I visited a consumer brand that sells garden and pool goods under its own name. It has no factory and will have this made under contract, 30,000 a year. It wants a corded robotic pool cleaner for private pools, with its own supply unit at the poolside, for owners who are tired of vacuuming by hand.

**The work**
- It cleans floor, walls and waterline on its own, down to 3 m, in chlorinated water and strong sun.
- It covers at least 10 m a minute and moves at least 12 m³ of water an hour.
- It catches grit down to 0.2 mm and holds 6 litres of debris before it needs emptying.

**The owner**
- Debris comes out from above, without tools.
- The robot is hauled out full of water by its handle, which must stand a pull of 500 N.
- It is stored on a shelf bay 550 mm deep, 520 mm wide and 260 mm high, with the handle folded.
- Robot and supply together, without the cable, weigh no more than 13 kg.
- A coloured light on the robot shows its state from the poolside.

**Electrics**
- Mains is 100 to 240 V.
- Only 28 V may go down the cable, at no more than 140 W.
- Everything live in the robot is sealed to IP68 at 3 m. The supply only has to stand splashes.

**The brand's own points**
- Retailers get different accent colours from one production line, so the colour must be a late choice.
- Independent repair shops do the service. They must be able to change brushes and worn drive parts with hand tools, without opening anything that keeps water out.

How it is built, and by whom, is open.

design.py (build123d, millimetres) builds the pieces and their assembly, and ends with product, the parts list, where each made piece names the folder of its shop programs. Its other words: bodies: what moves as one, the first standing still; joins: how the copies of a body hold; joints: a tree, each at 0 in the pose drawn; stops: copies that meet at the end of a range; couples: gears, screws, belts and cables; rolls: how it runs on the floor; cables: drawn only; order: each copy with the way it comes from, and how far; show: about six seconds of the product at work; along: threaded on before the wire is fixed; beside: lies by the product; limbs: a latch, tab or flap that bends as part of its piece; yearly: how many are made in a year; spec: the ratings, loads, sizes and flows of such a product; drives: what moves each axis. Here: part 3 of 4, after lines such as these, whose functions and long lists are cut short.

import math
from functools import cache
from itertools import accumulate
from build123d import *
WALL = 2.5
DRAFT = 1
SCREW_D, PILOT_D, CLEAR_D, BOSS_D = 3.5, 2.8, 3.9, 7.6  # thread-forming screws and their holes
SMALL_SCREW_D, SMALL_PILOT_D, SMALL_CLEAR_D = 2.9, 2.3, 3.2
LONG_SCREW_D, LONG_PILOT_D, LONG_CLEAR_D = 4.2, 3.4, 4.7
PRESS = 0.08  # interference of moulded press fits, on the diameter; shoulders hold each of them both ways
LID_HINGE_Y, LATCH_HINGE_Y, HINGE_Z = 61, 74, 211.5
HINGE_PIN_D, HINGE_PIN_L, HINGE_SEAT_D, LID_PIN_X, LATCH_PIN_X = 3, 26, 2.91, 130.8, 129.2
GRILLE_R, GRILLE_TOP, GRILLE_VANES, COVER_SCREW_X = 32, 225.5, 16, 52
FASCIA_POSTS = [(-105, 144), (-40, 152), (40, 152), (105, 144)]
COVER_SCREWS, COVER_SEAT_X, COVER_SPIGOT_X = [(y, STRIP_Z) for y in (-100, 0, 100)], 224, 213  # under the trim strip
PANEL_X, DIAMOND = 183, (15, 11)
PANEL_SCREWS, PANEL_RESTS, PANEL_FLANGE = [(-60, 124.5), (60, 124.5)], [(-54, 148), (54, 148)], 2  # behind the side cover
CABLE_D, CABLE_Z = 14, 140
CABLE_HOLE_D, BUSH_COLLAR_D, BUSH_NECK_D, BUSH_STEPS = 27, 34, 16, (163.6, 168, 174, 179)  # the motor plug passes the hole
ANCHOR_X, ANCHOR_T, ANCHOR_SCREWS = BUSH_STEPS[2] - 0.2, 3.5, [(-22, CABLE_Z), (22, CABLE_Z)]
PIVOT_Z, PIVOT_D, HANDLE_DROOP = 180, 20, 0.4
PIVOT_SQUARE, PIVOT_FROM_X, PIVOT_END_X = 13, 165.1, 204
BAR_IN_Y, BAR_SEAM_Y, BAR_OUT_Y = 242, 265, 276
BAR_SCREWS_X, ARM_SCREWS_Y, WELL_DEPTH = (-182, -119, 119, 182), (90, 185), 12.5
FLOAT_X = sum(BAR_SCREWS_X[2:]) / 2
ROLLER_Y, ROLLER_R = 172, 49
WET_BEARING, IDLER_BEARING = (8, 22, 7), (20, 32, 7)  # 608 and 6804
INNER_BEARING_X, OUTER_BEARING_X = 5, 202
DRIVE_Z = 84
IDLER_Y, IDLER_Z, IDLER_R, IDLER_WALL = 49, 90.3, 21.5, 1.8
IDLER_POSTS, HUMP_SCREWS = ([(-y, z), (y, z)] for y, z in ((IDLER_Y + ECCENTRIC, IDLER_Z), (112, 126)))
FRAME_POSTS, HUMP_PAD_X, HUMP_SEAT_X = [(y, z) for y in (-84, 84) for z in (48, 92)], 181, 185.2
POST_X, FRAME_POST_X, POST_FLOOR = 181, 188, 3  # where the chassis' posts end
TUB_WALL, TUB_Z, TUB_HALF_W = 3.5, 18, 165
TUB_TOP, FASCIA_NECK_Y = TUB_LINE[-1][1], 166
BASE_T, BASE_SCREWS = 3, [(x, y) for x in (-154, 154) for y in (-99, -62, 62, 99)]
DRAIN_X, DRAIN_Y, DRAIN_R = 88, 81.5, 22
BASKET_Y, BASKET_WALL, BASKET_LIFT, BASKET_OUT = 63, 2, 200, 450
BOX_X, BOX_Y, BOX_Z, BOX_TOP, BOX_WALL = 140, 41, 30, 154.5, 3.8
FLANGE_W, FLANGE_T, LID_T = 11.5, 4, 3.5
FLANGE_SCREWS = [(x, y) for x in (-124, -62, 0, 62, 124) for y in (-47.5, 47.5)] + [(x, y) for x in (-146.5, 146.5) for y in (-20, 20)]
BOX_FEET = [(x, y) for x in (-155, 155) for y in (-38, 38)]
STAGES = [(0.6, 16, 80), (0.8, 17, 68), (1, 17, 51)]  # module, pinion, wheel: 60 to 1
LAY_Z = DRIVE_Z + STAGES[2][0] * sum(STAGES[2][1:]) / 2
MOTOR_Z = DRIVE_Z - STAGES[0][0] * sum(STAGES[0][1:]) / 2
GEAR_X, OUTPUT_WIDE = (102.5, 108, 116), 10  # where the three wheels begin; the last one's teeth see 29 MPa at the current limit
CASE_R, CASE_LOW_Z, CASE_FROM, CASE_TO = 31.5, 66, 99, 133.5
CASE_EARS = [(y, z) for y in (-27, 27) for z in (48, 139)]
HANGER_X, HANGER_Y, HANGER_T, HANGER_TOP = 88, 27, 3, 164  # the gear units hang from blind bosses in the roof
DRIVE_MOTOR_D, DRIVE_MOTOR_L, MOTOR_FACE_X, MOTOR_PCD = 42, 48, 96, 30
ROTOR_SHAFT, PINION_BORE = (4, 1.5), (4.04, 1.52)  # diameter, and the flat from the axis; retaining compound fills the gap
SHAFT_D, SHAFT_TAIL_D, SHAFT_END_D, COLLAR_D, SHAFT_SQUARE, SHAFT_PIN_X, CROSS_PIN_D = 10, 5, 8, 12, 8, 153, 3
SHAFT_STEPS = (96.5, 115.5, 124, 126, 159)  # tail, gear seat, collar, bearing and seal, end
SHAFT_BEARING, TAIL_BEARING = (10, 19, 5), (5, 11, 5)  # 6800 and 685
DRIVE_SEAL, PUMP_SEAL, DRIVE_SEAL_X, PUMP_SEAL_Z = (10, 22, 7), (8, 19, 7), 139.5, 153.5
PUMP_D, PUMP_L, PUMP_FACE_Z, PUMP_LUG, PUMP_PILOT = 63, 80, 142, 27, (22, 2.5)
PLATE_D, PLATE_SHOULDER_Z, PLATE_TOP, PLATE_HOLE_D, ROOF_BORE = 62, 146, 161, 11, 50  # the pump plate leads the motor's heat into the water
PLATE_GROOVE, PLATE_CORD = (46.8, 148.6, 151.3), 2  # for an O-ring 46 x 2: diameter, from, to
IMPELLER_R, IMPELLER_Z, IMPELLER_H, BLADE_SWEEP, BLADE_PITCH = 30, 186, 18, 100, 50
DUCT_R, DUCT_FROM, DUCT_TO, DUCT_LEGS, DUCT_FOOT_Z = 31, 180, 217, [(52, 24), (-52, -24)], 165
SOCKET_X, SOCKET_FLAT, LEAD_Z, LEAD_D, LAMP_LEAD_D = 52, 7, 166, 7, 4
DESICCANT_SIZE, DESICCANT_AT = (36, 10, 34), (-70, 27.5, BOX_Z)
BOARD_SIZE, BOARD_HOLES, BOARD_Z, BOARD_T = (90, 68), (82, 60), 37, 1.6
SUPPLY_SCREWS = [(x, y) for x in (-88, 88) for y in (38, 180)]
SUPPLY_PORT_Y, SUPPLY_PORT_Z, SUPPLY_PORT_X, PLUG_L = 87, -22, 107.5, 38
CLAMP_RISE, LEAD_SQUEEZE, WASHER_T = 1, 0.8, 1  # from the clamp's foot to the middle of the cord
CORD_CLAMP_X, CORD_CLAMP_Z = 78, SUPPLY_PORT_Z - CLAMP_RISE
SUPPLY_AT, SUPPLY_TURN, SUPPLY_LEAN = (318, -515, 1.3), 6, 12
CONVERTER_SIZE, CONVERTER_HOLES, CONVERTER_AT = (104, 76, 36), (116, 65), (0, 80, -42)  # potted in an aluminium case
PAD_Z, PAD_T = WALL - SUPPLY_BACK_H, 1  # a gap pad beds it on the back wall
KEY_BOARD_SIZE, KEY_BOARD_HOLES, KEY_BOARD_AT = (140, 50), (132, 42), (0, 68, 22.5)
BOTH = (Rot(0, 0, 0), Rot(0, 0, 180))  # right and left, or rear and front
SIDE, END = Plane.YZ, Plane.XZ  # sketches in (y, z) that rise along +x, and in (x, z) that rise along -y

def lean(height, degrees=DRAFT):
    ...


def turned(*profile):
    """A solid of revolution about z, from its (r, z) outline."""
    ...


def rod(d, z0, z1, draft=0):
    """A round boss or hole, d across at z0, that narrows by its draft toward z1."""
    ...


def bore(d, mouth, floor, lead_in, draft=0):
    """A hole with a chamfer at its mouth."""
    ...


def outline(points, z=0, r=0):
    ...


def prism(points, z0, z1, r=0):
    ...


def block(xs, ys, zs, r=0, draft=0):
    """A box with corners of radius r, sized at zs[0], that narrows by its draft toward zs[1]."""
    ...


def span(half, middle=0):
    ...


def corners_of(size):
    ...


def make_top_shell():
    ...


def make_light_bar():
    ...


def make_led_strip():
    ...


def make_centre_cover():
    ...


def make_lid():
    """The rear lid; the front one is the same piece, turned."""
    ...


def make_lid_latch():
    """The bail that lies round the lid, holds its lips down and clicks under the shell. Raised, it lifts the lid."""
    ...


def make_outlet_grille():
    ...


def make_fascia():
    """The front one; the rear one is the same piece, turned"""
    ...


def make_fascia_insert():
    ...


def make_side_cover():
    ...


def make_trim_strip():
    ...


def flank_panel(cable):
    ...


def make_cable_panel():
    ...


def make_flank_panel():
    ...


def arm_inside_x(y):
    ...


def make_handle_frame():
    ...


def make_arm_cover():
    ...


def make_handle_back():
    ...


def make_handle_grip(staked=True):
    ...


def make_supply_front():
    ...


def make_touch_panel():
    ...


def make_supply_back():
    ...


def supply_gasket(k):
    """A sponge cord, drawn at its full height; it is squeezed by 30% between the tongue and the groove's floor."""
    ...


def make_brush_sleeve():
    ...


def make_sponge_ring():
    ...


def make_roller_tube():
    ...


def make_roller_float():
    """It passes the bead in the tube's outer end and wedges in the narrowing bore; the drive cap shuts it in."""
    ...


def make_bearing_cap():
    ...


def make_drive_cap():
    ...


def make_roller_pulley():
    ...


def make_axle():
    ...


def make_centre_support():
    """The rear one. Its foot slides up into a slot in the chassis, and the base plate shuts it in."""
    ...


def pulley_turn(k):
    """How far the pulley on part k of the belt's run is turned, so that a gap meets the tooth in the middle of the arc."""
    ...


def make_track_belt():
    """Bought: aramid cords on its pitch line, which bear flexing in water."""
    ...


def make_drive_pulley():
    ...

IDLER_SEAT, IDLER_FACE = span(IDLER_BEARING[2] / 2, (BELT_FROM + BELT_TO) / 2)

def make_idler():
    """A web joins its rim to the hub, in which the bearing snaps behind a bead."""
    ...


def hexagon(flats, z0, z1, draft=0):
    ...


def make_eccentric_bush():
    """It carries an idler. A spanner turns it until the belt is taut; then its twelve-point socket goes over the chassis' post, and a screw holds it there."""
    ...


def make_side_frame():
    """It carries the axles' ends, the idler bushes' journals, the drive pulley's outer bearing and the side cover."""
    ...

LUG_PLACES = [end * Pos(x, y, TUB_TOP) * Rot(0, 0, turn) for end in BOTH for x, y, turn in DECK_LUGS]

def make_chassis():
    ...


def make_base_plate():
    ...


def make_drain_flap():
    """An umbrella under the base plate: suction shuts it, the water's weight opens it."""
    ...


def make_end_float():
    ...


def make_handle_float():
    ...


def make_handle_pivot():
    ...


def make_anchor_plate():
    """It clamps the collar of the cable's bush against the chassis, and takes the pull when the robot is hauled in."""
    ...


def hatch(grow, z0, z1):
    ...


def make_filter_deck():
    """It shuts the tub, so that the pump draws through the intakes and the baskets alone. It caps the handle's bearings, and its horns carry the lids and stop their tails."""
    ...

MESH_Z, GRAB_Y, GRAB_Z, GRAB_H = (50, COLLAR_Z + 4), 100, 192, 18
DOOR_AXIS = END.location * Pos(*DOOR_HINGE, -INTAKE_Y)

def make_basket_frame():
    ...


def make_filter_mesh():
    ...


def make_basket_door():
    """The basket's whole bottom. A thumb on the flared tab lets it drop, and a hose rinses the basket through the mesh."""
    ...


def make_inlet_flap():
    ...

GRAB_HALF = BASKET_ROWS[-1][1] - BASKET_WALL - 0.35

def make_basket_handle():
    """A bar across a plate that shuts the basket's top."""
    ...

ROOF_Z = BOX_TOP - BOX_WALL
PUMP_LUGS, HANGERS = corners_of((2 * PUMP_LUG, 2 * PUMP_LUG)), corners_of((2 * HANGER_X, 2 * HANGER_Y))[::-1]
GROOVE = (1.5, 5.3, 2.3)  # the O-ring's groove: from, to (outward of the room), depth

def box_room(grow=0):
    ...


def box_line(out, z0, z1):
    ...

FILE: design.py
def make_motor_box():
    on_ends = lambda *spots: Locations(*[end * SIDE.location * Pos(y, z) for end in BOTH for y, z in spots])
    with BuildPart() as box:
        add(box_room(BOX_WALL))
        fillet(faces().sort_by(Axis.Z)[-1].edges(), 3)
        rim = lambda inset, z: outline([(x * (BOX_X + FLANGE_W - inset), y * (BOX_Y + FLANGE_W - inset)) for x, y in ((-1, -1), (1, -1), (1, 1), (-1, 1))], z, 12 - inset * 0.5)
        add(Solid.make_loft([rim(0, BOX_Z), rim(0.1, BOX_Z + FLANGE_T - 0.3), rim(FLANGE_W + 1, BOX_Z + FLANGE_T)], True))
        with Locations(*FLANGE_SCREWS):
            add(rod(9.4, BOX_Z + 3, BOX_Z + 12, DRAFT))
            add(rod(5, BOX_Z, BOX_Z + 9.5), mode=Mode.SUBTRACT)
        with Locations(*[end * Pos(x, 0) for end in BOTH for x in (-93, -31, 31, 93)]):  # ribs against the water's pressure
            add(Solid.make_loft([outline([(-1.4, 39), (1.4, 39), (1.4, 50), (-1.4, 50)], BOX_Z + 3), outline([(-0.7, 37), (0.7, 37), (0.7, 42), (-0.7, 42)], 112)], True))
        add(box_room(), mode=Mode.SUBTRACT)
        add(box_line(GROOVE[1], BOX_Z, BOX_Z + GROOVE[2]) - box_line(GROOVE[0], 20, 40), mode=Mode.SUBTRACT)
        # ends: a seat for the lip seal, and a hole that pilots the gear unit
        with on_ends((0, DRIVE_Z)):
            add(rod(DRIVE_SEAL[1] + 6, BOX_X - 2.5, DRIVE_SEAL_X + 7.5, DRAFT))
            add(turned((0, 130), (8, 130), (8, DRIVE_SEAL_X), (DRIVE_SEAL[1] / 2, DRIVE_SEAL_X), (DRIVE_SEAL[1] / 2, DRIVE_SEAL_X + 7), (DRIVE_SEAL[1] / 2 + 0.4, DRIVE_SEAL_X + 7.6), (0, DRIVE_SEAL_X + 7.6)), mode=Mode.SUBTRACT)
        # roof: the pump motor and the gear units hang below, the duct stands above; no screw passes the wall
        with Locations(*PUMP_LUGS):
            add(rod(BOSS_D, ROOF_Z, PUMP_FACE_Z, DRAFT))
            add(rod(PILOT_D, PUMP_FACE_Z, ROOF_Z + 1), mode=Mode.SUBTRACT)
        add(rod(ROOF_BORE + 7, ROOF_Z, PLATE_SHOULDER_Z, DRAFT))
        add(bore(ROOF_BORE + 0.06, PLATE_SHOULDER_Z, BOX_TOP, 0.8, 0.5), mode=Mode.SUBTRACT)
        with Locations(*HANGERS):
            add(rod(BOSS_D + 0.8, BOX_TOP, HANGER_TOP, DRAFT))
            add(rod(PILOT_D, ROOF_Z, HANGER_TOP - WALL), mode=Mode.SUBTRACT)
        with Locations(*DUCT_LEGS):
            add(rod(BOSS_D + 0.4, BOX_TOP, DUCT_FOOT_Z, DRAFT))
            add(rod(PILOT_D, ROOF_Z + WALL, 170), mode=Mode.SUBTRACT)
        with Locations(*[end * Pos(SOCKET_X, 0) for end in BOTH]):  # the flat keeps the socket from turning with its nut
            add(d_hole(16.2, SOCKET_FLAT + 0.1, ROOF_Z, BOX_TOP, 0.55), mode=Mode.SUBTRACT)
    return box.part


def make_box_cover():
    low = BOX_Z - LID_T
    with BuildPart() as cover:
        add(block(span(BOX_X + FLANGE_W), span(BOX_Y + FLANGE_W), (BOX_Z, low), 12, DRAFT))
        for x, y in BOX_FEET:
            add(block(span(8, x - math.copysign(4, x)), span(6, y), (BOX_Z, low), 3, DRAFT))
        add(box_line(-0.2, BOX_Z, BOX_Z + 2) - box_line(-2.2, 20, 40))  # pilot
        for x in range(-120, 121, 40):
            add(block(span(1.2, x), span(38), (low, low - 4.5), draft=DRAFT))
        for y in (-37, 0, 37):
            add(block(span(132), span(1.2, y), (low, low - 4.5), draft=DRAFT))
        with Locations(DESICCANT_AT):  # a pocket that pinches the bag
            add(block(span(DESICCANT_SIZE[0] / 2 + 1.8), span(DESICCANT_SIZE[1] / 2 + 1.4), (0, 10), 4.5, 0.5))
            add(block(span(DESICCANT_SIZE[0] / 2 - 0.1), span(DESICCANT_SIZE[1] / 2 - 0.3), (10, 0), 3, 0.5), mode=Mode.SUBTRACT)
        with Locations(*FLANGE_SCREWS):
            add(rod(4.5, 20, 40), mode=Mode.SUBTRACT)
        with Locations(*BOX_FEET):
            add(rod(CLEAR_D, 20, 40), mode=Mode.SUBTRACT)
        with Locations(*corners_of(BOARD_HOLES)):
            add(rod(6.4, BOX_Z, BOARD_Z, DRAFT))
            add(rod(SMALL_PILOT_D, BOX_Z - 1.5, 40), mode=Mode.SUBTRACT)
    return cover.part


def make_box_o_ring():
    with BuildPart() as ring:  # a 3 mm cord, drawn before its squeeze, so it runs 0.3 mm into the groove's floor and the cover
        add(box_line(GROOVE[1] - 0.4, BOX_Z - 0.3, BOX_Z + GROOVE[2] + 0.3))
        add(box_line(GROOVE[0] + 0.4, 20, 40), mode=Mode.SUBTRACT)
        chamfer(edges().filter_by(lambda e: e.bounding_box().size.Z < 0.01), 0.8)
    return ring.part


def plate_profile():
    """The pump plate's outside and its inside, as (r, z) from the wet end."""
    flange, spigot, seal, pilot = PLATE_D / 2, ROOF_BORE / 2 - 0.22, PUMP_SEAL[1] / 2, PUMP_PILOT[0] / 2 + 0.08
    floor = PUMP_FACE_Z + PUMP_PILOT[1] + 0.3
    return ([(spigot - 0.8, PLATE_TOP), (spigot, PLATE_TOP - 1.5), (spigot, PLATE_SHOULDER_Z), (flange - 0.4, PLATE_SHOULDER_Z), (flange, PLATE_SHOULDER_Z - 0.4), (flange, PUMP_FACE_Z)],
            [(seal + 0.4, PLATE_TOP), (seal, PLATE_TOP - 0.6), (seal, PUMP_SEAL_Z), (PLATE_HOLE_D / 2, PUMP_SEAL_Z), (PLATE_HOLE_D / 2, floor), (pilot, floor), (pilot, PUMP_FACE_Z + 0.5), (pilot + 0.5, PUMP_FACE_Z)])


def make_pump_plate():
    """It lies on the motor's face with thermal paste, centres it in the roof, carries the shaft's seal, and stands in the pump's inflow."""
    outside, inside = plate_profile()
    with BuildPart() as plate:
        add(turned(*outside, *inside[::-1]))
        add(rod(PLATE_D, *PLATE_GROOVE[1:]) - rod(PLATE_GROOVE[0], 140, 160), mode=Mode.SUBTRACT)
    return plate.part


def make_pump_o_ring():
    with BuildPart() as ring:
        with Locations((0, 0, sum(PLATE_GROOVE[1:]) / 2)):
            Torus((PLATE_GROOVE[0] + ROOF_BORE) / 4, PLATE_CORD / 2)
    return ring.part


def spur_outline(module, teeth, z, inset=0):
    """Involute teeth of 20 degrees, with backlash; the first lies on +x."""
    pitch = module * teeth / 2
    base, root, tip = pitch * math.cos(math.radians(20)), pitch - 1.25 * module - inset, pitch + module - inset
    involute = lambda r: math.tan(math.acos(min(base / r, 1))) - math.acos(min(base / r, 1))
    half = lambda r: (math.pi / 2 - 0.1) / teeth + involute(pitch) - involute(r) - inset / base
    at = lambda r, side, k: Vector(r, 0, z).rotate(Axis.Z, math.degrees(side * half(r)) + 360 * k / teeth)
    start, edges = max(base, root), []
    for k in range(teeth):
        for side in (-1, 1):
            edges.append(Edge.make_three_point_arc(at(start, side, k), at((start + tip) / 2, side, k), at(tip, side, k)))
            if root < base:
                edges.append(Edge.make_line(at(root, side, k), at(base, side, k)))
        edges += [Edge.make_line(at(tip, -1, k), at(tip, 1, k)), Edge.make_line(at(root, 1, k), at(root, -1, k + 1))]
    return Wire(edges)


def spur(module, teeth, z0, z1, draft=0):
    """Wide teeth narrow by their draft toward z1, and those of their mate the other way, so that they bear all along."""
    if not draft:
        return Solid.extrude(Face(spur_outline(module, teeth, z0)), (0, 0, z1 - z0))
    g = lean(z1 - z0, draft) / 2
    return Solid.make_loft([spur_outline(module, teeth, z0, -g), spur_outline(module, teeth, z1, g)], True)


def d_hole(d, flat, z0, z1, draft=0):
    return rod(d, z0, z1, -draft) & block((-d, flat), span(d), (z0, z1), draft=-draft)


def make_motor_pinion():
    with BuildPart() as pinion:
        add(spur(*STAGES[0][:2], GEAR_X[0] - 0.8, GEAR_X[0] + 4.7))
        add(d_hole(*PINION_BORE, 95, 110), mode=Mode.SUBTRACT)
    return pinion.part


def gear_bore(z0, z1, lead_in=0.4):
    """A straight bore with a lead-in at each end."""
    r = SHAFT_TAIL_D / 2 + 0.06
    return turned((0, z0), (r + 0.3, z0), (r, z0 + lead_in), (r, z1 - lead_in), (r + 0.3, z1), (0, z1))


GATE_POCKET = 0.7


def make_first_gear():
    """It runs free on the output shaft's tail."""
    with BuildPart() as gear:
        add(spur(STAGES[0][0], STAGES[0][2], GEAR_X[0], GEAR_X[0] + 4))
        add(turned((7.5, GEAR_X[0] - 1), (20, GEAR_X[0] - 1), (20, GEAR_X[0] + 1.5), (7.5, GEAR_X[0] + 1.5)), mode=Mode.SUBTRACT)
        add(spur(*STAGES[1][:2], GEAR_X[0] + 4, GEAR_X[1] + 6))
        add(rod(6.8, GEAR_X[0] - 0.8, GEAR_X[0]))
        add(rod(9, GEAR_X[1] + 6, SHAFT_STEPS[1] - 0.2, 3))
        add(gear_bore(GEAR_X[0] - 0.8, SHAFT_STEPS[1] - 0.2), mode=Mode.SUBTRACT)
        add(block((0, 6), span(1.2), (SHAFT_STEPS[1], SHAFT_STEPS[1] - GATE_POCKET)), mode=Mode.SUBTRACT)  # keeps the gate off the thrust face
    return gear.part


LAY_SPAN = (GEAR_X[1] - 1, GEAR_X[2] + OUTPUT_WIDE + 0.2)


def make_second_gear():
    with BuildPart() as gear:
        add(spur(STAGES[1][0], STAGES[1][2], GEAR_X[1], GEAR_X[1] + 6))
        add(turned((5.5, GEAR_X[1] - 1), (23, GEAR_X[1] - 1), (22.8, GEAR_X[1] + 3), (5.7, GEAR_X[1] + 3)), mode=Mode.SUBTRACT)
        add(rod(11, GEAR_X[1], LAY_SPAN[0], DRAFT))
        add(rod(20, GEAR_X[1] + 6, GEAR_X[2] - 0.4, 5))
        add(spur(*STAGES[2][:2], GEAR_X[2] - 0.4, LAY_SPAN[1], 0.6))
        add(gear_bore(*LAY_SPAN, 1.9), mode=Mode.SUBTRACT)
    return gear.part


def shaft_square(grow, z0, z1):
    return block(span(SHAFT_SQUARE / 2 + grow), span(SHAFT_SQUARE / 2 + grow), (z0, z1))


def make_output_gear():
    with BuildPart() as gear:
        add(spur(STAGES[2][0], STAGES[2][2], GEAR_X[2] + OUTPUT_WIDE, GEAR_X[2], 0.6))
        add(rod(42, GEAR_X[2] + OUTPUT_WIDE, GEAR_X[2] + 7, 3), mode=Mode.SUBTRACT)
        add(rod(16, GEAR_X[2] + 7, SHAFT_STEPS[2]))
        add(turned((8.2, GEAR_X[2] - 1), (21, GEAR_X[2] - 1), (20.8, GEAR_X[2] + 4), (8.4, GEAR_X[2] + 4)), mode=Mode.SUBTRACT)
        add(rod(SHAFT_D - 0.06, 110, 130) & shaft_square(-0.02, 110, 130), mode=Mode.SUBTRACT)
    return gear.part


def shaft_profile(tail, seat, collar, journal, end):
    """m5 under the bearing, h8 under the seal; the end is thinner, so that the cross hole passes the seal's lips untouched, and a cone opens them."""
    r, small, thin, track_end = SHAFT_D / 2, SHAFT_TAIL_D / 2, SHAFT_END_D / 2 - 0.01, DRIVE_SEAL_X + DRIVE_SEAL[2]
    return [(0, tail), (small - 0.4, tail), (small, tail + 0.4), (small, seat), (r - 0.4, seat), (r, seat + 0.4), (r, collar), (COLLAR_D / 2, collar), (COLLAR_D / 2, journal),
            (r + 0.005, journal), (r + 0.005, journal + 5.5), (r - 0.01, journal + 6.5), (r - 0.01, track_end - 0.5), (thin, track_end + 2.5), (thin, end - 1), (thin - 0.6, end), (0, end)]


SHAFT_PROFILE, SPOT_DEPTH = shaft_profile(*SHAFT_STEPS), 1.3  # a spot of 120 degrees leads the cross pin in


def make_output_shaft():
    with BuildPart() as shaft:
        add(turned(*SHAFT_PROFILE))
        add(rod(16, *SHAFT_STEPS[1:3]) - shaft_square(0, 110, 130), mode=Mode.SUBTRACT)
        with Locations(Pos(0, 0, SHAFT_PIN_X) * SIDE.location):
            add([rod(CROSS_PIN_D, -8, 8), turned((0, SHAFT_END_D / 2 - SPOT_DEPTH), (3.46, SHAFT_END_D / 2 - SPOT_DEPTH + 2), (0, SHAFT_END_D / 2 - SPOT_DEPTH + 2))], mode=Mode.SUBTRACT)
    return shaft.part


def case_solid(inset, x0, x1, draft=0.6):
    """The gear case's outline, largest at x0."""
    def wire(g, x):
        r = CASE_R - g
        return Wire([Edge.make_three_point_arc((r, LAY_Z, x), (0, LAY_Z + r, x), (-r, LAY_Z, x)), Edge.make_line((-r, LAY_Z, x), (-r, CASE_LOW_Z, x)),
                     Edge.make_three_point_arc((-r, CASE_LOW_Z, x), (0, CASE_LOW_Z - r, x), (r, CASE_LOW_Z, x)), Edge.make_line((r, CASE_LOW_Z, x), (r, LAY_Z, x))])
    return Solid.make_loft([wire(inset, x0), wire(inset + lean(x1 - x0, draft), x1)], True)


def make_gear_case():
    """Drawn in (y, z), with x as its own z; so is its cover."""
    floor, outside, wide = CASE_TO - WALL, SHAFT_BEARING[1] - PRESS, SHAFT_BEARING[2]
    with BuildPart() as case:
        add(case_solid(0, CASE_FROM, CASE_TO))
        with Locations(*CASE_EARS):
            add(rod(BOSS_D + 0.4, CASE_FROM, 140, 0.5))
        add(SIDE.to_local_coords(box_room()), mode=Mode.INTERSECT)
        add(case_solid(2.2, CASE_FROM, floor), mode=Mode.SUBTRACT)
        with Locations(*CASE_EARS):
            add(rod(PILOT_D + 0.1, CASE_FROM, CASE_FROM + 16, 0.55), mode=Mode.SUBTRACT)
            add(rod(PILOT_D + 0.15, 137, CASE_FROM + 19, 0.55), mode=Mode.SUBTRACT)  # cored
        with Locations((0, DRIVE_Z)):
            add(rod(outside + 5, floor, SHAFT_STEPS[3] - 0.5, DRAFT))
            add(turned((0, CASE_TO), (7.92, CASE_TO), (7.92, DRIVE_SEAL_X - 1.5), (7.4, DRIVE_SEAL_X - 1), (0, DRIVE_SEAL_X - 1)))  # pilot in the box's end
            add(turned((0, 120), (outside / 2 + 0.5, 120), (outside / 2 + 0.5, SHAFT_STEPS[3] - 0.5), (outside / 2, SHAFT_STEPS[3]), (outside / 2, SHAFT_STEPS[3] + wide), (7.2, SHAFT_STEPS[3] + wide),
                       (7.2, SHAFT_STEPS[3] + wide + 0.5), (5.6, SHAFT_STEPS[3] + wide + 0.5), (5.5, 145), (0, 145)), mode=Mode.SUBTRACT)
        with Locations((0, LAY_Z)):
            add(rod(10, floor, LAY_SPAN[1] + 0.2, DRAFT))
            add(rod(SHAFT_TAIL_D - PRESS / 2, 120, floor + 0.5), mode=Mode.SUBTRACT)
    return case.part


MOTOR_SCREWS = [(y, MOTOR_Z + z) for y, z in corners_of((MOTOR_PCD / math.sqrt(2),) * 2)]


def make_gear_cover():
    outside, wide = TAIL_BEARING[1] - PRESS, TAIL_BEARING[2]
    with BuildPart() as cover:
        add(case_solid(0, CASE_FROM, MOTOR_FACE_X))
        add(block(span(HANGER_Y + 5.5), (CASE_EARS[1][1], ROOF_Z), (CASE_FROM, MOTOR_FACE_X), draft=0.55))
        for side in (1, -1):  # slotted shelves under the roof, with a gusset each
            y, low, end = side * HANGER_Y, ROOF_Z - HANGER_T, HANGER_X - 5
            add(block((y - side * 7.5, y + side * 5.5), (low - lean(CASE_FROM - HANGER_X, 0.55), ROOF_Z), (CASE_FROM, end), draft=0.55))
            add(SIDE * prism([(low + 1, CASE_FROM), (low - 14, CASE_FROM), (low + 1, end)], *span(2, y - side * 6.5)) & block(span(1, y - side * 6.5), (120, 160), (CASE_FROM, end), draft=0.55))
            add(END * block(span(CLEAR_D / 2, y), (70, HANGER_X + CLEAR_D / 2), (-ROOF_Z - 1, 1 - low), CLEAR_D / 2 - 0.1), mode=Mode.SUBTRACT)
        with Locations(*CASE_EARS):
            add(rod(BOSS_D + 0.4, CASE_FROM, MOTOR_FACE_X))
            add(rod(CLEAR_D, 90, 105), mode=Mode.SUBTRACT)
        add(case_solid(2.35, CASE_FROM, CASE_FROM + 1.5, 3) - case_solid(3.9, 90, 110, 0))  # pilot
        with Locations((0, DRIVE_Z)):
            add(rod(outside + 4, CASE_FROM, SHAFT_STEPS[0] + wide, DRAFT))
            add(rod(outside + 3.6, MOTOR_FACE_X, MOTOR_FACE_X - 2))
            add(turned((0, MOTOR_FACE_X), (4.2, MOTOR_FACE_X), (4.2, SHAFT_STEPS[0]), (outside / 2, SHAFT_STEPS[0]), (outside / 2, 105), (0, 105)), mode=Mode.SUBTRACT)
        with Locations((0, LAY_Z)):
            add(rod(10, CASE_FROM, LAY_SPAN[0] - 0.2, DRAFT))
            add(rod(SHAFT_TAIL_D + 0.05, CASE_FROM - 0.5, 110), mode=Mode.SUBTRACT)
        add(Pos(0, MOTOR_Z) * rod(17.1, 90, 105), mode=Mode.SUBTRACT)
        with Locations(*MOTOR_SCREWS):
            add(rod(3.4, 90, 105), mode=Mode.SUBTRACT)
    return cover.part


def make_drive_motor():
    back = MOTOR_FACE_X - DRIVE_MOTOR_L
    with BuildPart() as motor:
        add(turned((0, back), (DRIVE_MOTOR_D / 2 - 2, back), (DRIVE_MOTOR_D / 2, back + 2), (DRIVE_MOTOR_D / 2, MOTOR_FACE_X), (8.5, MOTOR_FACE_X), (8.5, MOTOR_FACE_X + 2), (2.05, MOTOR_FACE_X + 2),
                   (2.05, MOTOR_FACE_X - 9), (10, MOTOR_FACE_X - 9), (10, back + 11), (2.05, back + 11), (2.05, back + 4), (0, back + 4)))
        with PolarLocations(MOTOR_PCD / 2, 4, start_angle=45):
            add(rod(3, MOTOR_FACE_X - 5, MOTOR_FACE_X), mode=Mode.SUBTRACT)
    return motor.part


def make_drive_rotor():
    back = MOTOR_FACE_X - DRIVE_MOTOR_L
    with BuildPart() as rotor:
        add(rod(ROTOR_SHAFT[0], back + 4.1, GEAR_X[0] - 0.8))
        add(rod(19, back + 11.2, MOTOR_FACE_X - 9.2))
        add(d_hole(*ROTOR_SHAFT, GEAR_X[0] - 0.8, GEAR_X[0] + 4.7))
    return rotor.part


def make_pump_motor():
    back, pilot = PUMP_FACE_Z - PUMP_L, PUMP_PILOT[0] / 2
    with BuildPart() as motor:
        add(turned((0, back), (13, back), (13, back + 5), (PUMP_D / 2 - 3, back + 5), (PUMP_D / 2, back + 8), (PUMP_D / 2, PUMP_FACE_Z - 4), (PUMP_D / 2 + 1.5, PUMP_FACE_Z - 4), (PUMP_D / 2 + 1.5, PUMP_FACE_Z),
                   (pilot, PUMP_FACE_Z), (pilot, PUMP_FACE_Z + PUMP_PILOT[1]), (4.05, PUMP_FACE_Z + PUMP_PILOT[1]), (4.05, PUMP_FACE_Z - 14), (16, PUMP_FACE_Z - 14), (16, back + 20), (4.05, back + 20), (4.05, back + 3), (0, back + 3)))
        with PolarLocations(0, 4, start_angle=45):
            add(block((PUMP_D / 2, PUMP_LUG * math.sqrt(2) + 4.5), span(4.5), (PUMP_FACE_Z - 4, PUMP_FACE_Z), 2))
        with Locations(*PUMP_LUGS):
            add(rod(CLEAR_D, 130, 150), mode=Mode.SUBTRACT)
    return motor.part


NUT_Z = IMPELLER_Z + IMPELLER_H


def make_pump_rotor():
    back = PUMP_FACE_Z - PUMP_L
    with BuildPart() as rotor:
        add(rod(8, back + 3.1, IMPELLER_Z))
        add(rod(31, back + 20.2, PUMP_FACE_Z - 14.2))
        add(d_hole(6, 2.5, IMPELLER_Z, NUT_Z - 1))
        add(rod(5, NUT_Z - 1, NUT_Z + 8))
    return rotor.part


def blade_solid(r0, r1, below, above, sweep=BLADE_SWEEP):
    """A piece of a left-handed screw: turning anticlockwise, it lifts the water."""
    wires = []
    for k in range(-3, 4):
        angle = sweep * k / 6
        z = IMPELLER_Z + IMPELLER_H / 2 - BLADE_PITCH * angle / 360
        wires.append(Wire.make_polygon([Vector(r, 0, z + dz).rotate(Axis.Z, angle) for r, dz in ((r0, -below), (r1, -below), (r1, above), (r0, above))]))
    return Solid.make_loft(wires)


def make_impeller():
    with BuildPart() as impeller:
        add([rod(13.6, IMPELLER_Z + IMPELLER_H / 2, z, 0.6) for z in (IMPELLER_Z, NUT_Z)])
        with PolarLocations(0, 3):
            add(blade_solid(5.5, IMPELLER_R, 1.2, 1.2))
        add([d_hole(6.04, 2.52, IMPELLER_Z + IMPELLER_H / 2, z, 0.55) for z in (IMPELLER_Z, NUT_Z)], mode=Mode.SUBTRACT)
    return impeller.part


DUCT_PLATE_Z, GUARD_BARS = TUB_TOP + WALL + 0.2, 18


def make_pump_duct():
    waist = IMPELLER_Z + IMPELLER_H / 2
    with BuildPart() as duct:
        add(turned((0, DUCT_FROM), (DUCT_R + 3.1, DUCT_FROM), (DUCT_R + 3.2, DUCT_PLATE_Z), (DUCT_R + 3.2, DUCT_PLATE_Z + WALL), (DUCT_R + 2.8, DUCT_TO), (0, DUCT_TO)))
        add(hatch(4, DUCT_PLATE_Z + WALL, DUCT_PLATE_Z))  # shuts the filter deck's hatch
        with PolarLocations(0, GUARD_BARS, start_angle=180 / GUARD_BARS):  # guide vanes, which keep fingers from the impeller
            add(block((DUCT_R + 1.4, DUCT_R + 4.6), span(1.25), (DUCT_PLATE_Z, BOX_TOP + 3), draft=0.55))
        add(turned((0, DUCT_FROM), (DUCT_R + 1.6, DUCT_FROM), (DUCT_R + 0.6, DUCT_FROM + 1.2), (DUCT_R + 0.2, DUCT_FROM + 4), (DUCT_R, waist), (DUCT_R + 0.3, DUCT_TO), (0, DUCT_TO)), mode=Mode.SUBTRACT)
        with Locations(*DUCT_LEGS):
            add(rod(14, DUCT_PLATE_Z, DUCT_FOOT_Z - 2, DRAFT))
            add(turned((0, 210), (4.7, 210), (3.9, DUCT_FOOT_Z + WALL), (CLEAR_D / 2, DUCT_FOOT_Z + WALL), (CLEAR_D / 2, DUCT_FOOT_Z), (3.95, DUCT_FOOT_Z), (4.1, DUCT_FOOT_Z - 3), (0, DUCT_FOOT_Z - 3)), mode=Mode.SUBTRACT)
        with Locations(*[end * Pos(COVER_SCREW_X, 0) for end in BOTH]):
            add(block((DUCT_R + 2 - COVER_SCREW_X, 0), span(1), (DUCT_PLATE_Z + WALL, DUCT_TO - 5), draft=0.55))
            add(rod(9, DUCT_PLATE_Z + WALL, DUCT_TO, DRAFT))
            add([rod(SMALL_PILOT_D, 200, 220), rod(5, DUCT_PLATE_Z, DUCT_TO - 12, DRAFT)], mode=Mode.SUBTRACT)
    return duct.part


def make_cable_clamp():
    middle = CLAMP_RISE - LEAD_SQUEEZE / 2
    with BuildPart() as clamp:
        add(block(span(4.5), span(14), (0, 3), 3))
        add(SIDE * Pos(0, middle) * rod(LEAD_D + 4, -4.5, 4.5) & block(span(9), span(9), (0, 20)))
        add(SIDE * Pos(0, middle) * rod(LEAD_D, -5, 5), mode=Mode.SUBTRACT)
        add(block(span(5), span(LEAD_D / 2), (-1, middle)), mode=Mode.SUBTRACT)
        with Locations((0, 9), (0, -9)):
            add(rod(CLEAR_D, -1, 9), mode=Mode.SUBTRACT)
    return clamp.part


def bare_board(size, holes):
    with BuildPart() as board:
        with BuildSketch():
            Rectangle(*size)
            with Locations(*corners_of(holes)):
                Circle(SMALL_CLEAR_D / 2, mode=Mode.SUBTRACT)
        extrude(amount=BOARD_T)
    return board.part


def make_control_board():
    return bare_board(BOARD_SIZE, BOARD_HOLES)


def make_key_board():
    return bare_board(KEY_BOARD_SIZE, KEY_BOARD_HOLES)


# ---------------------------------------------------------------- bought parts

def ring(bore, outside, z0, z1):
    with BuildPart() as part:
        add(turned((bore / 2, z0), (outside / 2, z0), (outside / 2, z1), (bore / 2, z1)))
    return part.part


def bearing_rings(size):
    """The inner ring, and the outer one with its balls and shields."""
    bore, outside, wide = size
    split_d = bore + 0.32 * (outside - bore)
    with BuildPart() as outer:
        add(turned((split_d / 2 + 0.05, 0.3), (outside / 2 - (outside - bore) * 0.16, 0.3), (outside / 2 - (outside - bore) * 0.16, 0), (outside / 2, 0), (outside / 2, wide),
                   (outside / 2 - (outside - bore) * 0.16, wide), (outside / 2 - (outside - bore) * 0.16, wide - 0.3), (split_d / 2 + 0.05, wide - 0.3)))
    return ring(bore, split_d, 0, wide), outer.part


def lip_seal(size):
    """Twin lips; the spring faces +z, the water."""
    r, out, wide = size[0] / 2, size[1] / 2, size[2]
    with BuildPart() as seal:
        add(turned((r + 1.5, 0), (out - 0.4, 0), (out, 0.7), (out, wide - 0.7), (out - 0.4, wide), (out - 1.5, wide), (out - 1.6, 2), (r + 2.1, 2), (r + 2.5, 5.6), (r + 1.6, 6.6), (r, 5), (r + 1.3, 2), (r, 0.7), (r, 0.3)))
    return seal.part


def pan_screw(d, length, head_d, head_h, point):
    with BuildPart() as screw:
        add(turned((0, -length), (d * (0.1 if point else 0.39), -length), (d / 2, d * (0.8 if point else 0.12) - length), (d / 2, 0), (head_d / 2, 0), (head_d / 2, head_h * 0.5), (head_d * 0.33, head_h), (0, head_h)))
        for turn in (0, 90):
            add(Rot(0, 0, turn) * block(span(head_d * 0.26), span(d * 0.11), (head_h * 0.45, head_h + 1)), mode=Mode.SUBTRACT)
    return screw.part


def tapping_screw(d, length):
    return pan_screw(d, length, 1.9 * d, 0.83 * d, True)


def dowel(d, length):
    with BuildPart() as pin:
        Cylinder(d / 2, length, align=(Align.CENTER, Align.CENTER, Align.MIN))
        chamfer(edges().filter_by(GeomType.CIRCLE), d / 10)
    return pin.part


def spring_pin(d, length, wall=0.6):
    with BuildPart() as pin:
        add(dowel(d, length))
        add(rod(d - 2 * wall, 0, length) + block((0, d), span(0.15), (0, length)), mode=Mode.SUBTRACT)
    return pin.part


def hex_nut(d, flats, high, collar=0):
    with BuildPart() as nut:
        add(hexagon(flats, 0, high))
        if collar:
            add(rod(flats - 0.5, high, high + collar))
        add(rod(d, -1, 20), mode=Mode.SUBTRACT)
    return nut.part


def gland(thread, flats, high, bore):
    with BuildPart() as body:
        add(rod(thread, -9, 0))
        add(hexagon(flats, 0, 3))
        add(turned((0, 3), (flats / 2 - 0.5, 3), (flats / 2 - 0.5, high - 3), (flats / 2 - 3, high), (0, high)))
        add(rod(bore, -10, 30), mode=Mode.SUBTRACT)
    return body.part


def make_panel_socket(flat=8):
    with BuildPart() as socket:
        add(d_hole(16, flat, -10, 0))
        add(rod(23, 0, 2))
        add(rod(17, 2, 8))
        add(rod(12.1, 2, 9), mode=Mode.SUBTRACT)
    return socket.part


def make_motor_plug():
    """Right-angled, and moulded on its lead."""
    with BuildPart() as plug:
        add(turned((0, 2), (6, 2), (6, 8), (8.5, 8), (8.5, 2.2), (10.5, 2.2), (10.5, 15), (8.5, 17), (0, 17)))
        add(SIDE * Pos(0, LEAD_Z - BOX_TOP) * rod(10, 9, 22, 2))
    return plug.part

def make_supply_plug():
    with BuildPart() as plug:
        add(turned((0, 2), (6, 2), (6, 8), (8.5, 8), (8.5, 2.2), (11.5, 2.2), (12, 4), (12, 15), (10.5, 16), (10.5, 18), (12, 19), (12, 22), (9, 23), (9, PLUG_L - 2), (8, PLUG_L), (0, PLUG_L)))
        add(hexagon(20, 24, PLUG_L - 3))
    return plug.part


MAINS_PLUG_D, MAINS_PLUG_L = 38.5, 62


def make_mains_plug():
    """CEE 7/17; its pins point to -z."""
    with BuildPart() as plug:
        add(turned((0, 0), (18.4, 0), (18.4, 17.5), (MAINS_PLUG_D / 2, 17.5), (MAINS_PLUG_D / 2, 21.5), (9, 38), (6.3, 38), (4.8, MAINS_PLUG_L), (0, MAINS_PLUG_L)))
        for end in BOTH:
            add(end * block(span(3.75), (7, 20), (0, 17.5)), mode=Mode.SUBTRACT)
            add(end * block((15.9, 20), span(2.7), (0, 17.5)), mode=Mode.SUBTRACT)
            add(end * Pos(9.5, 0) * turned((0, 0), (2.4, 0), (2.4, -17.5), (1.2, -19), (0, -19)))
    return plug.part


def make_strain_relief():
    """Moulded on the floating cable and round the end of its aramid core, where the thin lead begins."""
    inner, seat, back, end = BUSH_STEPS
    spigot, collar, neck = CABLE_HOLE_D / 2 - 0.15, BUSH_COLLAR_D / 2, BUSH_NECK_D / 2
    with BuildPart() as bush:
        add(turned((LEAD_D / 2 + 2, inner), (spigot - 0.7, inner), (spigot, inner + 1), (spigot, seat), (collar, seat), (collar, back), (neck, back), (neck, end), (LEAD_D / 2, end), (LEAD_D / 2, seat)))
    return bush.part


def make_gap_pad():
    with BuildPart() as pad:  # as bought, not yet squeezed
        add(block(span(CONVERTER_SIZE[0] / 2 - 2), span(CONVERTER_SIZE[1] / 2 - 2), (0, PAD_T + 0.2), 3))
    return pad.part


def make_desiccant_bag():
    with BuildPart() as bag:
        Box(*DESICCANT_SIZE, align=(Align.CENTER, Align.CENTER, Align.MIN))
        fillet(edges(), 3)
    return bag.part


def make_converter():
    (long, wide, high), base, ear = CONVERTER_SIZE, PAD_Z + PAD_T - CONVERTER_AT[2], CONVERTER_HOLES[0] / 2 + 5.5
    with BuildPart() as unit:
        add(block(span(long / 2), span(wide / 2), (base, base + high), 3))
        add(block(span(ear), span(wide / 2), (0, BOARD_T), 3))
        for x in span(long / 2 + 4):
            add(block(span(4.5, x), span(9), (BOARD_T, 12)))  # terminals
        with Locations(*corners_of(CONVERTER_HOLES)):
            add(rod(SMALL_CLEAR_D, -1, 5), mode=Mode.SUBTRACT)
    return unit.part


# ---------------------------------------------------------------- where the copies stand

def meshed(turn, teeth, mate_teeth, toward):
    """How far a gear is turned, so that its gaps take the teeth of the one that it drives."""
    return toward + 180 + 180 / mate_teeth - (turn - toward) * teeth / mate_teeth


def each(places, spots, z=0, turn=Rot(0, 0, 0)):
    return [place * Pos(x, y, z) * turn for place in places for x, y in spots]


def copies(name, count, first=1):
    return [f"{name}-{k}" for k in range(first, first + count)]


def point(place, x=0, y=0, z=0):
    return [round(v, 2) for v in (place * Pos(x, y, z)).position]


def way(place, x=0, y=0, z=1):
    return [round(v, 4) for v in (place * Pos(x, y, z)).position - place.position]


HERE, OVER = [Pos(0, 0, 0)], Rot(180, 0, 0)
FLANKS = [end * SIDE.location for end in BOTH]  # right, left
NOSES = [end * END.location for end in BOTH]  # front, rear
OUTPUT_TURN = pulley_turn(4)
LAY_TURN = meshed(OUTPUT_TURN, STAGES[2][2], STAGES[2][1], 90)
FIRST_TURN = meshed(LAY_TURN, STAGES[1][2], STAGES[1][1], -90)
ROTOR_TURN = meshed(FIRST_TURN, STAGES[0][2], STAGES[0][1], -90)
OUTPUTS, FIRSTS, LAYS, ROTORS, MOTORS = (each(FLANKS, [(0, z)], 0, Rot(0, 0, turn)) for z, turn in
                                         ((DRIVE_Z, OUTPUT_TURN), (DRIVE_Z, FIRST_TURN), (LAY_Z, LAY_TURN), (MOTOR_Z, ROTOR_TURN), (MOTOR_Z, 0)))
ROLLERS = [flank * Pos(y, ROLLER_R) * Rot(0, 0, pulley_turn(k)) for flank in FLANKS for y, k in ((ROLLER_Y, 0), (-ROLLER_Y, 8))]
IDLERS = each(FLANKS, [(IDLER_Y, IDLER_Z), (-IDLER_Y, IDLER_Z)])
BUSHES = [flank * Pos(y, z) * Rot(0, 0, turn) for flank in FLANKS for (y, z), turn in zip(IDLER_POSTS[::-1], (0, 180))]
WET_SEATS = each(ROLLERS, [(0, 0)], INNER_BEARING_X) + each(OUTPUTS, [(0, 0)], OUTER_BEARING_X)
CORNERS = ["right rear", "right front", "left front", "left rear"]
HANDLE = Pos(0, 0, PIVOT_Z) * Rot(-HANDLE_DROOP, 0, 0)
ARMS = [HANDLE, HANDLE * Rot(0, 180, 0)]
ARM_AXES = [arm * SIDE.location for arm in ARMS]
HINGE_SIDES = [end * side * SIDE.location for end in BOTH for side in (Rot(0, 0, 0), Rot(0, 180, 0))]
SUPPLY = Pos(*SUPPLY_AT) * Rot(0, 0, SUPPLY_TURN) * Rot(90 - SUPPLY_LEAN, 0, 0)
OUTLET, INLET = (SUPPLY * Pos(side * SUPPLY_PORT_X, SUPPLY_PORT_Y, SUPPLY_PORT_Z) * Rot(0, side * (90 + DRAFT), 0) for side in (-1, 1))
ROOF_SOCKET, LAMP_SOCKET = (end * Pos(SOCKET_X, 0, BOX_TOP) for end in BOTH)
CLAMP = SUPPLY * Pos(CORD_CLAMP_X, SUPPLY_PORT_Y, CORD_CLAMP_Z)
MAINS_PLUG = Pos(680, -225, MAINS_PLUG_D / 2) * Rot(0, 0, -15) * Rot(90, 0, 0)
SUPPLY_SEATS = each([SUPPLY], SUPPLY_SCREWS, -4 - WALL, OVER)

if __name__ == "__main__":
    top_shell, light_bar, led_strip, centre_cover, outlet_grille = make_top_shell(), make_light_bar(), make_led_strip(), make_centre_cover(), make_outlet_grille()
    lid, lid_latch, fascia, fascia_insert = make_lid(), make_lid_latch(), make_fascia(), make_fascia_insert()
    side_cover, trim_strip, cable_panel, flank_panel = make_side_cover(), make_trim_strip(), make_cable_panel(), make_flank_panel()
    handle_frame, handle_back, handle_grip, arm_cover = make_handle_frame(), make_handle_back(), make_handle_grip(), make_arm_cover()
    handle_pivot, handle_float, end_float, roller_float = make_handle_pivot(), make_handle_float(), make_end_float(), make_roller_float()
    filter_deck, eccentric_bush, mains_plug, rim_gasket, slot_gasket = make_filter_deck(), make_eccentric_bush(), make_mains_plug(), supply_gasket(0), supply_gasket(1)
    brush_sleeve, sponge_ring, roller_tube, bearing_cap = make_brush_sleeve(), make_sponge_ring(), make_roller_tube(), make_bearing_cap()
    drive_cap, roller_pulley, axle, centre_support = make_drive_cap(), make_roller_pulley(), make_axle(), make_centre_support()
    track_belt, drive_pulley, idler, side_frame = make_track_belt(), make_drive_pulley(), make_idler(), make_side_frame()
    chassis, base_plate, drain_flap = make_chassis(), make_base_plate(), make_drain_flap()
    basket_frame, filter_mesh, basket_door, inlet_flap, basket_handle = make_basket_frame(), make_filter_mesh(), make_basket_door(), make_inlet_flap(), make_basket_handle()
    motor_box, box_cover, box_o_ring, control_board, desiccant_bag = make_motor_box(), make_box_cover(), make_box_o_ring(), make_control_board(), make_desiccant_bag()
    gear_case, gear_cover, output_shaft, drive_motor, drive_rotor = make_gear_case(), make_gear_cover(), make_output_shaft(), make_drive_motor(), make_drive_rotor()
    motor_pinion, first_gear, second_gear, output_gear = make_motor_pinion(), make_first_gear(), make_second_gear(), make_output_gear()
    pump_motor, pump_rotor, impeller, pump_duct = make_pump_motor(), make_pump_rotor(), make_impeller(), make_pump_duct()
    cable_clamp, strain_relief, panel_socket, motor_plug, supply_plug = make_cable_clamp(), make_strain_relief(), make_panel_socket(), make_motor_plug(), make_supply_plug()
    pump_plate, pump_o_ring, roof_socket, anchor_plate, gap_pad = make_pump_plate(), make_pump_o_ring(), make_panel_socket(SOCKET_FLAT), make_anchor_plate(), make_gap_pad()
    supply_front, supply_back, touch_panel, key_board, converter = make_supply_front(), make_supply_back(), make_touch_panel(), make_key_board(), make_converter()
    wet_inner, wet_outer = bearing_rings(WET_BEARING)
    idler_inner, idler_outer = bearing_rings(IDLER_BEARING)
    shaft_inner, shaft_outer = bearing_rings(SHAFT_BEARING)
    tail_inner, tail_outer = bearing_rings(TAIL_BEARING)
    drive_seal, pump_seal, sealing_washer = lip_seal(DRIVE_SEAL), lip_seal(PUMP_SEAL), ring(SCREW_D, 7.2, 0, WASHER_T)
    screw, small_screw, board_screw, long_screw = tapping_screw(SCREW_D, 13), tapping_screw(SMALL_SCREW_D, 13), tapping_screw(SMALL_SCREW_D, 9.5), tapping_screw(LONG_SCREW_D, 19)
    post_screw = tapping_screw(SCREW_D, 16)
    flange_screw, motor_screw, insert = pan_screw(4, 12, 8, 3.1, False), pan_screw(3, 6, 5.6, 2.4, False), ring(4, 5, -8, 0)
    hinge_pin, lay_pin, cross_pin = dowel(HINGE_PIN_D, HINGE_PIN_L), dowel(SHAFT_TAIL_D, 32), spring_pin(CROSS_PIN_D, 16)
    impeller_nut, port_nut, mains_gland = hex_nut(5, 8, 4.7, 1.5), hex_nut(16, 19, 3), gland(16, 19, 9, LEAD_D)

    assembly = Compound(children=[
        Pos(0, 0, 0) * chassis,  # Chassis-1
        Pos(0, 0, 0) * base_plate,  # Base plate-1
        *[place * drain_flap for place in each(BOTH, [(DRAIN_X, DRAIN_Y)], TUB_Z - BASE_T)],  # Drain flap
        *[place * screw for place in each(HERE, BASE_SCREWS, TUB_Z - BASE_T, OVER)],  # Base screw
        *[end * centre_support for end in BOTH],  # Centre support

        Pos(0, 0, 0) * motor_box,  # Motor box-1
        Pos(0, 0, 0) * box_cover,  # Box cover-1
        Pos(0, 0, 0) * box_o_ring,  # Box O-ring-1
        *[place * insert for place in each(HERE, FLANGE_SCREWS, BOX_Z, OVER)],  # Flange insert
        *[place * flange_screw for place in each(HERE, FLANGE_SCREWS, BOX_Z - LID_T, OVER)],  # Flange screw
        *[place * screw for place in each(HERE, BOX_FEET, BOX_Z)],  # Foot screw
        Pos(0, 0, BOARD_Z) * control_board,  # Control board-1
        *[place * board_screw for place in each(HERE, corners_of(BOARD_HOLES), BOARD_Z + BOARD_T)],  # Board screw
        Pos(*DESICCANT_AT) * desiccant_bag,  # Desiccant bag-1
        *[flank * gear_case for flank in FLANKS],  # Gear case
        *[flank * gear_cover for flank in FLANKS],  # Gear cover
        *[place * screw for place in each(FLANKS, CASE_EARS, MOTOR_FACE_X, OVER)],  # Gear cover screw
        *[place * screw for place in each(HERE, HANGERS, ROOF_Z - HANGER_T, OVER)],  # Gear case screw
        *[place * drive_motor for place in MOTORS],  # Drive motor
        *[place * drive_rotor for place in ROTORS],  # Drive rotor
        *[place * motor_screw for place in each(FLANKS, MOTOR_SCREWS, CASE_FROM)],  # Motor screw
        *[place * motor_pinion for place in ROTORS],  # Motor pinion
        *[place * first_gear for place in FIRSTS],  # First gear
        *[place * second_gear for place in LAYS],  # Second gear
        *[place * Pos(0, 0, CASE_FROM + 0.5) * lay_pin for place in LAYS],  # Lay pin
        *[place * output_gear for place in OUTPUTS],  # Output gear
        *[place * output_shaft for place in OUTPUTS],  # Output shaft
        *[place * Pos(-8, 0, SHAFT_PIN_X) * SIDE.location * cross_pin for place in OUTPUTS],  # Cross pin
        *[place * Pos(0, 0, SHAFT_STEPS[3]) * shaft_inner for place in OUTPUTS],  # Shaft bearing inner
        *[place * Pos(0, 0, SHAFT_STEPS[3]) * shaft_outer for place in OUTPUTS],  # Shaft bearing outer
        *[place * Pos(0, 0, SHAFT_STEPS[0]) * tail_inner for place in OUTPUTS],  # Tail bearing inner
        *[place * Pos(0, 0, SHAFT_STEPS[0]) * tail_outer for place in OUTPUTS],  # Tail bearing outer
        *[place * Pos(0, 0, DRIVE_SEAL_X) * drive_seal for place in OUTPUTS],  # Drive seal
        Pos(0, 0, 0) * pump_motor,  # Pump motor-1
        Pos(0, 0, 0) * pump_rotor,  # Pump rotor-1
        *[place * screw for place in each(HERE, PUMP_LUGS, PUMP_FACE_Z - 4, OVER)],  # Pump screw
        Pos(0, 0, 0) * pump_plate,  # Pump plate-1
        Pos(0, 0, 0) * pump_o_ring,  # Pump O-ring-1
        Pos(0, 0, PUMP_SEAL_Z) * pump_seal,  # Pump seal-1
        Pos(0, 0, 0) * impeller,  # Impeller-1
        Pos(0, 0, NUT_Z) * impeller_nut,  # Impeller nut-1
        Pos(0, 0, 0) * pump_duct,  # Pump duct-1
        *[place * screw for place in each(HERE, DUCT_LEGS, DUCT_FOOT_Z + WALL)],  # Duct screw
        ROOF_SOCKET * roof_socket,  # Motor socket-1
        LAMP_SOCKET * roof_socket,  # Lamp socket-1
        *[place * Pos(0, 0, -wall) * OVER * port_nut for place, wall in ((ROOF_SOCKET, BOX_WALL), (LAMP_SOCKET, BOX_WALL), (OUTLET, WALL), (INLET, WALL))],  # Port nut
        ROOF_SOCKET * motor_plug,  # Motor plug-1
        LAMP_SOCKET * motor_plug,  # Lamp plug-1
        SIDE.location * Pos(0, CABLE_Z) * strain_relief,  # Strain relief-1
        SIDE.location * anchor_plate,  # Anchor plate-1
        *[place * screw for place in each(FLANKS[:1], ANCHOR_SCREWS, ANCHOR_X + ANCHOR_T)],  # Anchor screw
        Pos(0, 0, 0) * filter_deck,  # Filter deck-1
        *[place * Pos(0, 0, WALL) * screw for place in LUG_PLACES],  # Deck screw

        *[end * SIDE.location * Pos(ROLLER_Y, ROLLER_R) * axle for end in BOTH],  # Axle
        *[place * roller_tube for place in ROLLERS],  # Roller tube
        *[place * roller_float for place in ROLLERS],  # Roller float
        *[place * brush_sleeve for place in ROLLERS],  # Brush sleeve
        *[place * sponge_ring for place in ROLLERS],  # Sponge ring
        *[place * bearing_cap for place in ROLLERS],  # Bearing cap
        *[place * drive_cap for place in ROLLERS],  # Drive cap
        *[place * roller_pulley for place in ROLLERS],  # Roller pulley
        *[place * drive_pulley for place in OUTPUTS],  # Drive pulley
        *[place * wet_inner for place in WET_SEATS],  # Wet bearing inner
        *[place * wet_outer for place in WET_SEATS],  # Wet bearing outer
        *[place * idler for place in IDLERS],  # Idler
        *[place * Pos(0, 0, IDLER_SEAT) * idler_inner for place in IDLERS],  # Idler bearing inner
        *[place * Pos(0, 0, IDLER_SEAT) * idler_outer for place in IDLERS],  # Idler bearing outer
        *[place * eccentric_bush for place in BUSHES],  # Eccentric bush
        *[flank * track_belt for flank in FLANKS],  # Track belt
        *[end * side_frame for end in BOTH],  # Side frame
        *[place * post_screw for place in each(FLANKS, IDLER_POSTS, POST_X + POST_FLOOR)],  # Bush screw
        *[place * long_screw for place in each(FLANKS, FRAME_POSTS, FRAME_POST_X + POST_FLOOR)],  # Frame screw

        *[end * end_float for end in BOTH],  # End float
        *[end * fascia for end in BOTH],  # Fascia
        *[place * screw for place in each(NOSES, FASCIA_POSTS, FASCIA_NECK_Y + WALL)],  # Fascia screw
        *[end * fascia_insert for end in BOTH],  # Fascia insert
        Pos(0, 0, 0) * top_shell,  # Top shell-1
        *[place * screw for place in each(FLANKS, HUMP_SCREWS, HUMP_SEAT_X)],  # Shell screw
        *[end * light_bar for end in BOTH],  # Light bar
        *[end * led_strip for end in BOTH],  # LED strip
        BOTH[0] * cable_panel,  # Cable panel-1
        BOTH[1] * flank_panel,  # Flank panel-1
        *[place * screw for place in each(FLANKS, PANEL_SCREWS, PANEL_X + PANEL_FLANGE)],  # Panel screw
        *[end * side_cover for end in BOTH],  # Side cover
        *[end * trim_strip for end in BOTH],  # Trim strip
        *[place * screw for place in each(FLANKS, COVER_SCREWS, COVER_SEAT_X + WALL)],  # Cover screw
        Pos(0, 0, 0) * outlet_grille,  # Outlet grille-1
        Pos(0, 0, 0) * centre_cover,  # Centre cover-1
        *[Pos(x, 0, DUCT_TO + WALL) * small_screw for x in span(COVER_SCREW_X)],  # Top screw
        *[end * lid for end in BOTH],  # Lid
        *[end * lid_latch for end in BOTH],  # Lid latch
        *[Pos(0, 0, HINGE_Z) * side * Pos(LID_HINGE_Y, 0, LID_PIN_X) * hinge_pin for side in HINGE_SIDES],  # Lid pin
        *[Pos(0, 0, HINGE_Z) * side * Pos(LATCH_HINGE_Y, 0, LATCH_PIN_X) * hinge_pin for side in HINGE_SIDES],  # Latch pin

        HANDLE * handle_frame,  # Handle frame-1
        HANDLE * handle_back,  # Handle back-1
        HANDLE * handle_grip,  # Handle grip-1
        *[arm * Pos(FLOAT_X, 0, 0) * handle_float for arm in ARMS],  # Handle float
        *[HANDLE * END.location * Pos(x, 0, -BAR_IN_Y - WELL_DEPTH) * screw for x in BAR_SCREWS_X],  # Bar screw
        *[arm * arm_cover for arm in ARMS],  # Arm cover
        *[arm * Pos(y, 0, arm_inside_x(y)) * OVER * screw for arm in ARM_AXES for y in ARM_SCREWS_Y],  # Arm screw
        *[arm * handle_pivot for arm in ARM_AXES],  # Handle pivot
        *[arm * Pos(0, 0, PIVOT_END_X - 4) * OVER * screw for arm in ARM_AXES],  # Pivot screw

        *[end * basket_frame for end in BOTH],  # Basket frame
        *[end * filter_mesh for end in BOTH],  # Filter mesh
        *[end * basket_door for end in BOTH],  # Basket door
        *[end * DOOR_AXIS * Pos(0, 0, -HINGE_PIN_L / 2) * hinge_pin for end in BOTH],  # Door pin
        *[end * inlet_flap for end in BOTH],  # Inlet flap
        *[end * basket_handle for end in BOTH],  # Basket handle
        *[Pos(0, 0, GRAB_Z) * side * Pos(GRAB_Y, 0, GRAB_HALF + BASKET_WALL + 0.15) * small_screw for side in HINGE_SIDES],  # Basket screw

        SUPPLY * supply_back,  # Supply back-1
        SUPPLY * supply_front,  # Supply front-1
        SUPPLY * touch_panel,  # Touch panel-1
        SUPPLY * rim_gasket,  # Rim gasket-1
        SUPPLY * slot_gasket,  # Slot gasket-1
        *[place * sealing_washer for place in SUPPLY_SEATS],  # Sealing washer
        *[place * Pos(0, 0, WASHER_T) * screw for place in SUPPLY_SEATS],  # Supply screw
        SUPPLY * Pos(*CONVERTER_AT[:2], PAD_Z) * gap_pad,  # Gap pad-1
        SUPPLY * Pos(*CONVERTER_AT) * converter,  # Converter-1
        *[place * board_screw for place in each([SUPPLY * Pos(*CONVERTER_AT)], corners_of(CONVERTER_HOLES), BOARD_T)],  # Converter screw
        SUPPLY * Pos(*KEY_BOARD_AT) * key_board,  # Key board-1
        *[place * board_screw for place in each([SUPPLY * Pos(*KEY_BOARD_AT)], corners_of(KEY_BOARD_HOLES), 0, OVER)],  # Key board screw
        CLAMP * cable_clamp,  # Cable clamp-1
        *[place * screw for place in each([CLAMP], [(0, -9), (0, 9)], 3)],  # Clamp screw
        OUTLET * panel_socket,  # Panel socket-1
        OUTLET * supply_plug,  # Supply plug-1
        INLET * mains_gland,  # Mains gland-1
        MAINS_PLUG * mains_plug,  # Mains plug-1
    ])


# ---------------------------------------------------------------- the product

SILVER, DARK, GREY, BLACK = "#c9ccd2 plastic", "#5d5f68 plastic", "#666871 plastic", "black plastic"
# The sponge rings are PVA, and the floats are closed-cell foam
MADE = {  # name: material, finish
    "Top shell": ("ASA", SILVER), "Centre cover": ("ASA", SILVER), "Outlet grille": ("ASA", SILVER), "Lid": ("ASA", SILVER), "Lid latch": ("ASA", SILVER),
    "Light bar": ("PC", "#d8fbff plastic"), "Fascia": ("ASA", DARK), "Fascia insert": ("ASA", "#93a5c0 plastic"),
    "Side cover": ("ASA", GREY), "Trim strip": ("ASA", SILVER), "Cable panel": ("ASA", SILVER), "Flank panel": ("ASA", SILVER),
    "Handle frame": ("PP-GF30", "#80828c plastic"), "Handle back": ("ASA", "#80828c plastic"), "Handle grip": ("ASA", DARK), "Arm cover": ("ASA", SILVER),
    "Handle pivot": ("acetal (POM)", DARK), "Handle float": ("foam", BLACK), "End float": ("foam", BLACK), "Roller float": ("foam", BLACK),
    "Brush sleeve": ("rubber EPDM", "#5a5c65 rubber"), "Sponge ring": ("foam", "#777a84 rubber"), "Roller tube": ("ABS", DARK),
    "Bearing cap": ("acetal (POM)", GREY), "Drive cap": ("acetal (POM)", GREY), "Roller pulley": ("acetal (POM)", GREY), "Drive pulley": ("acetal (POM)", GREY),
    "Idler": ("acetal (POM)", GREY), "Axle": ("stainless steel 316", "stainless steel"),
    "Filter deck": ("ABS", "#3c3e44 plastic"), "Anchor plate": ("PP-GF30", DARK), "Eccentric bush": ("PP-GF30", DARK),
    "Centre support": ("PP-GF30", DARK), "Side frame": ("PP-GF30", DARK), "Chassis": ("ABS", "#3c3e44 plastic"), "Base plate": ("ABS", "#3c3e44 plastic"),
    "Drain flap": ("silicone", "grey rubber"), "Inlet flap": ("silicone", "grey rubber"),
    "Basket frame": ("PP", GREY), "Basket door": ("PP", GREY), "Basket handle": ("PP", GREY),
    "Motor box": ("PP-GF30", BLACK), "Box cover": ("PP-GF30", BLACK), "Gear case": ("PA6-GF30", BLACK), "Gear cover": ("PA6-GF30", BLACK),
    "Motor pinion": ("sintered steel", "steel"), "First gear": ("acetal (POM)", "white plastic"), "Second gear": ("PA6-GF30", BLACK),
    "Output gear": ("acetal (POM)", "white plastic"), "Output shaft": ("stainless steel 316", "stainless steel"),
    "Pump plate": ("aluminium 6061-T6", "dark grey anodised aluminium"),
    "Impeller": ("PP-GF30", BLACK), "Pump duct": ("ABS", BLACK), "Cable clamp": ("PP-GF30", BLACK), "Control board": ("FR4", "green"),
    "Supply front": ("PC-ABS V0", SILVER), "Supply back": ("PC-ABS V0", SILVER), "Touch panel": ("PC", "#0b0b0d plastic"), "Key board": ("FR4", "green"),
}


def thread(male, d, pitch, z0, z1, x=0, y=0):
    return {"male": male, "d": d, "pitch": pitch, "from": [x, y, z0], "to": [x, y, z1]}


def bought(name, material, finish, grams, *threads):
    return {"bought": name, "material": material, "finish": finish, "grams": grams, **({"threads": list(threads)} if threads else {})}
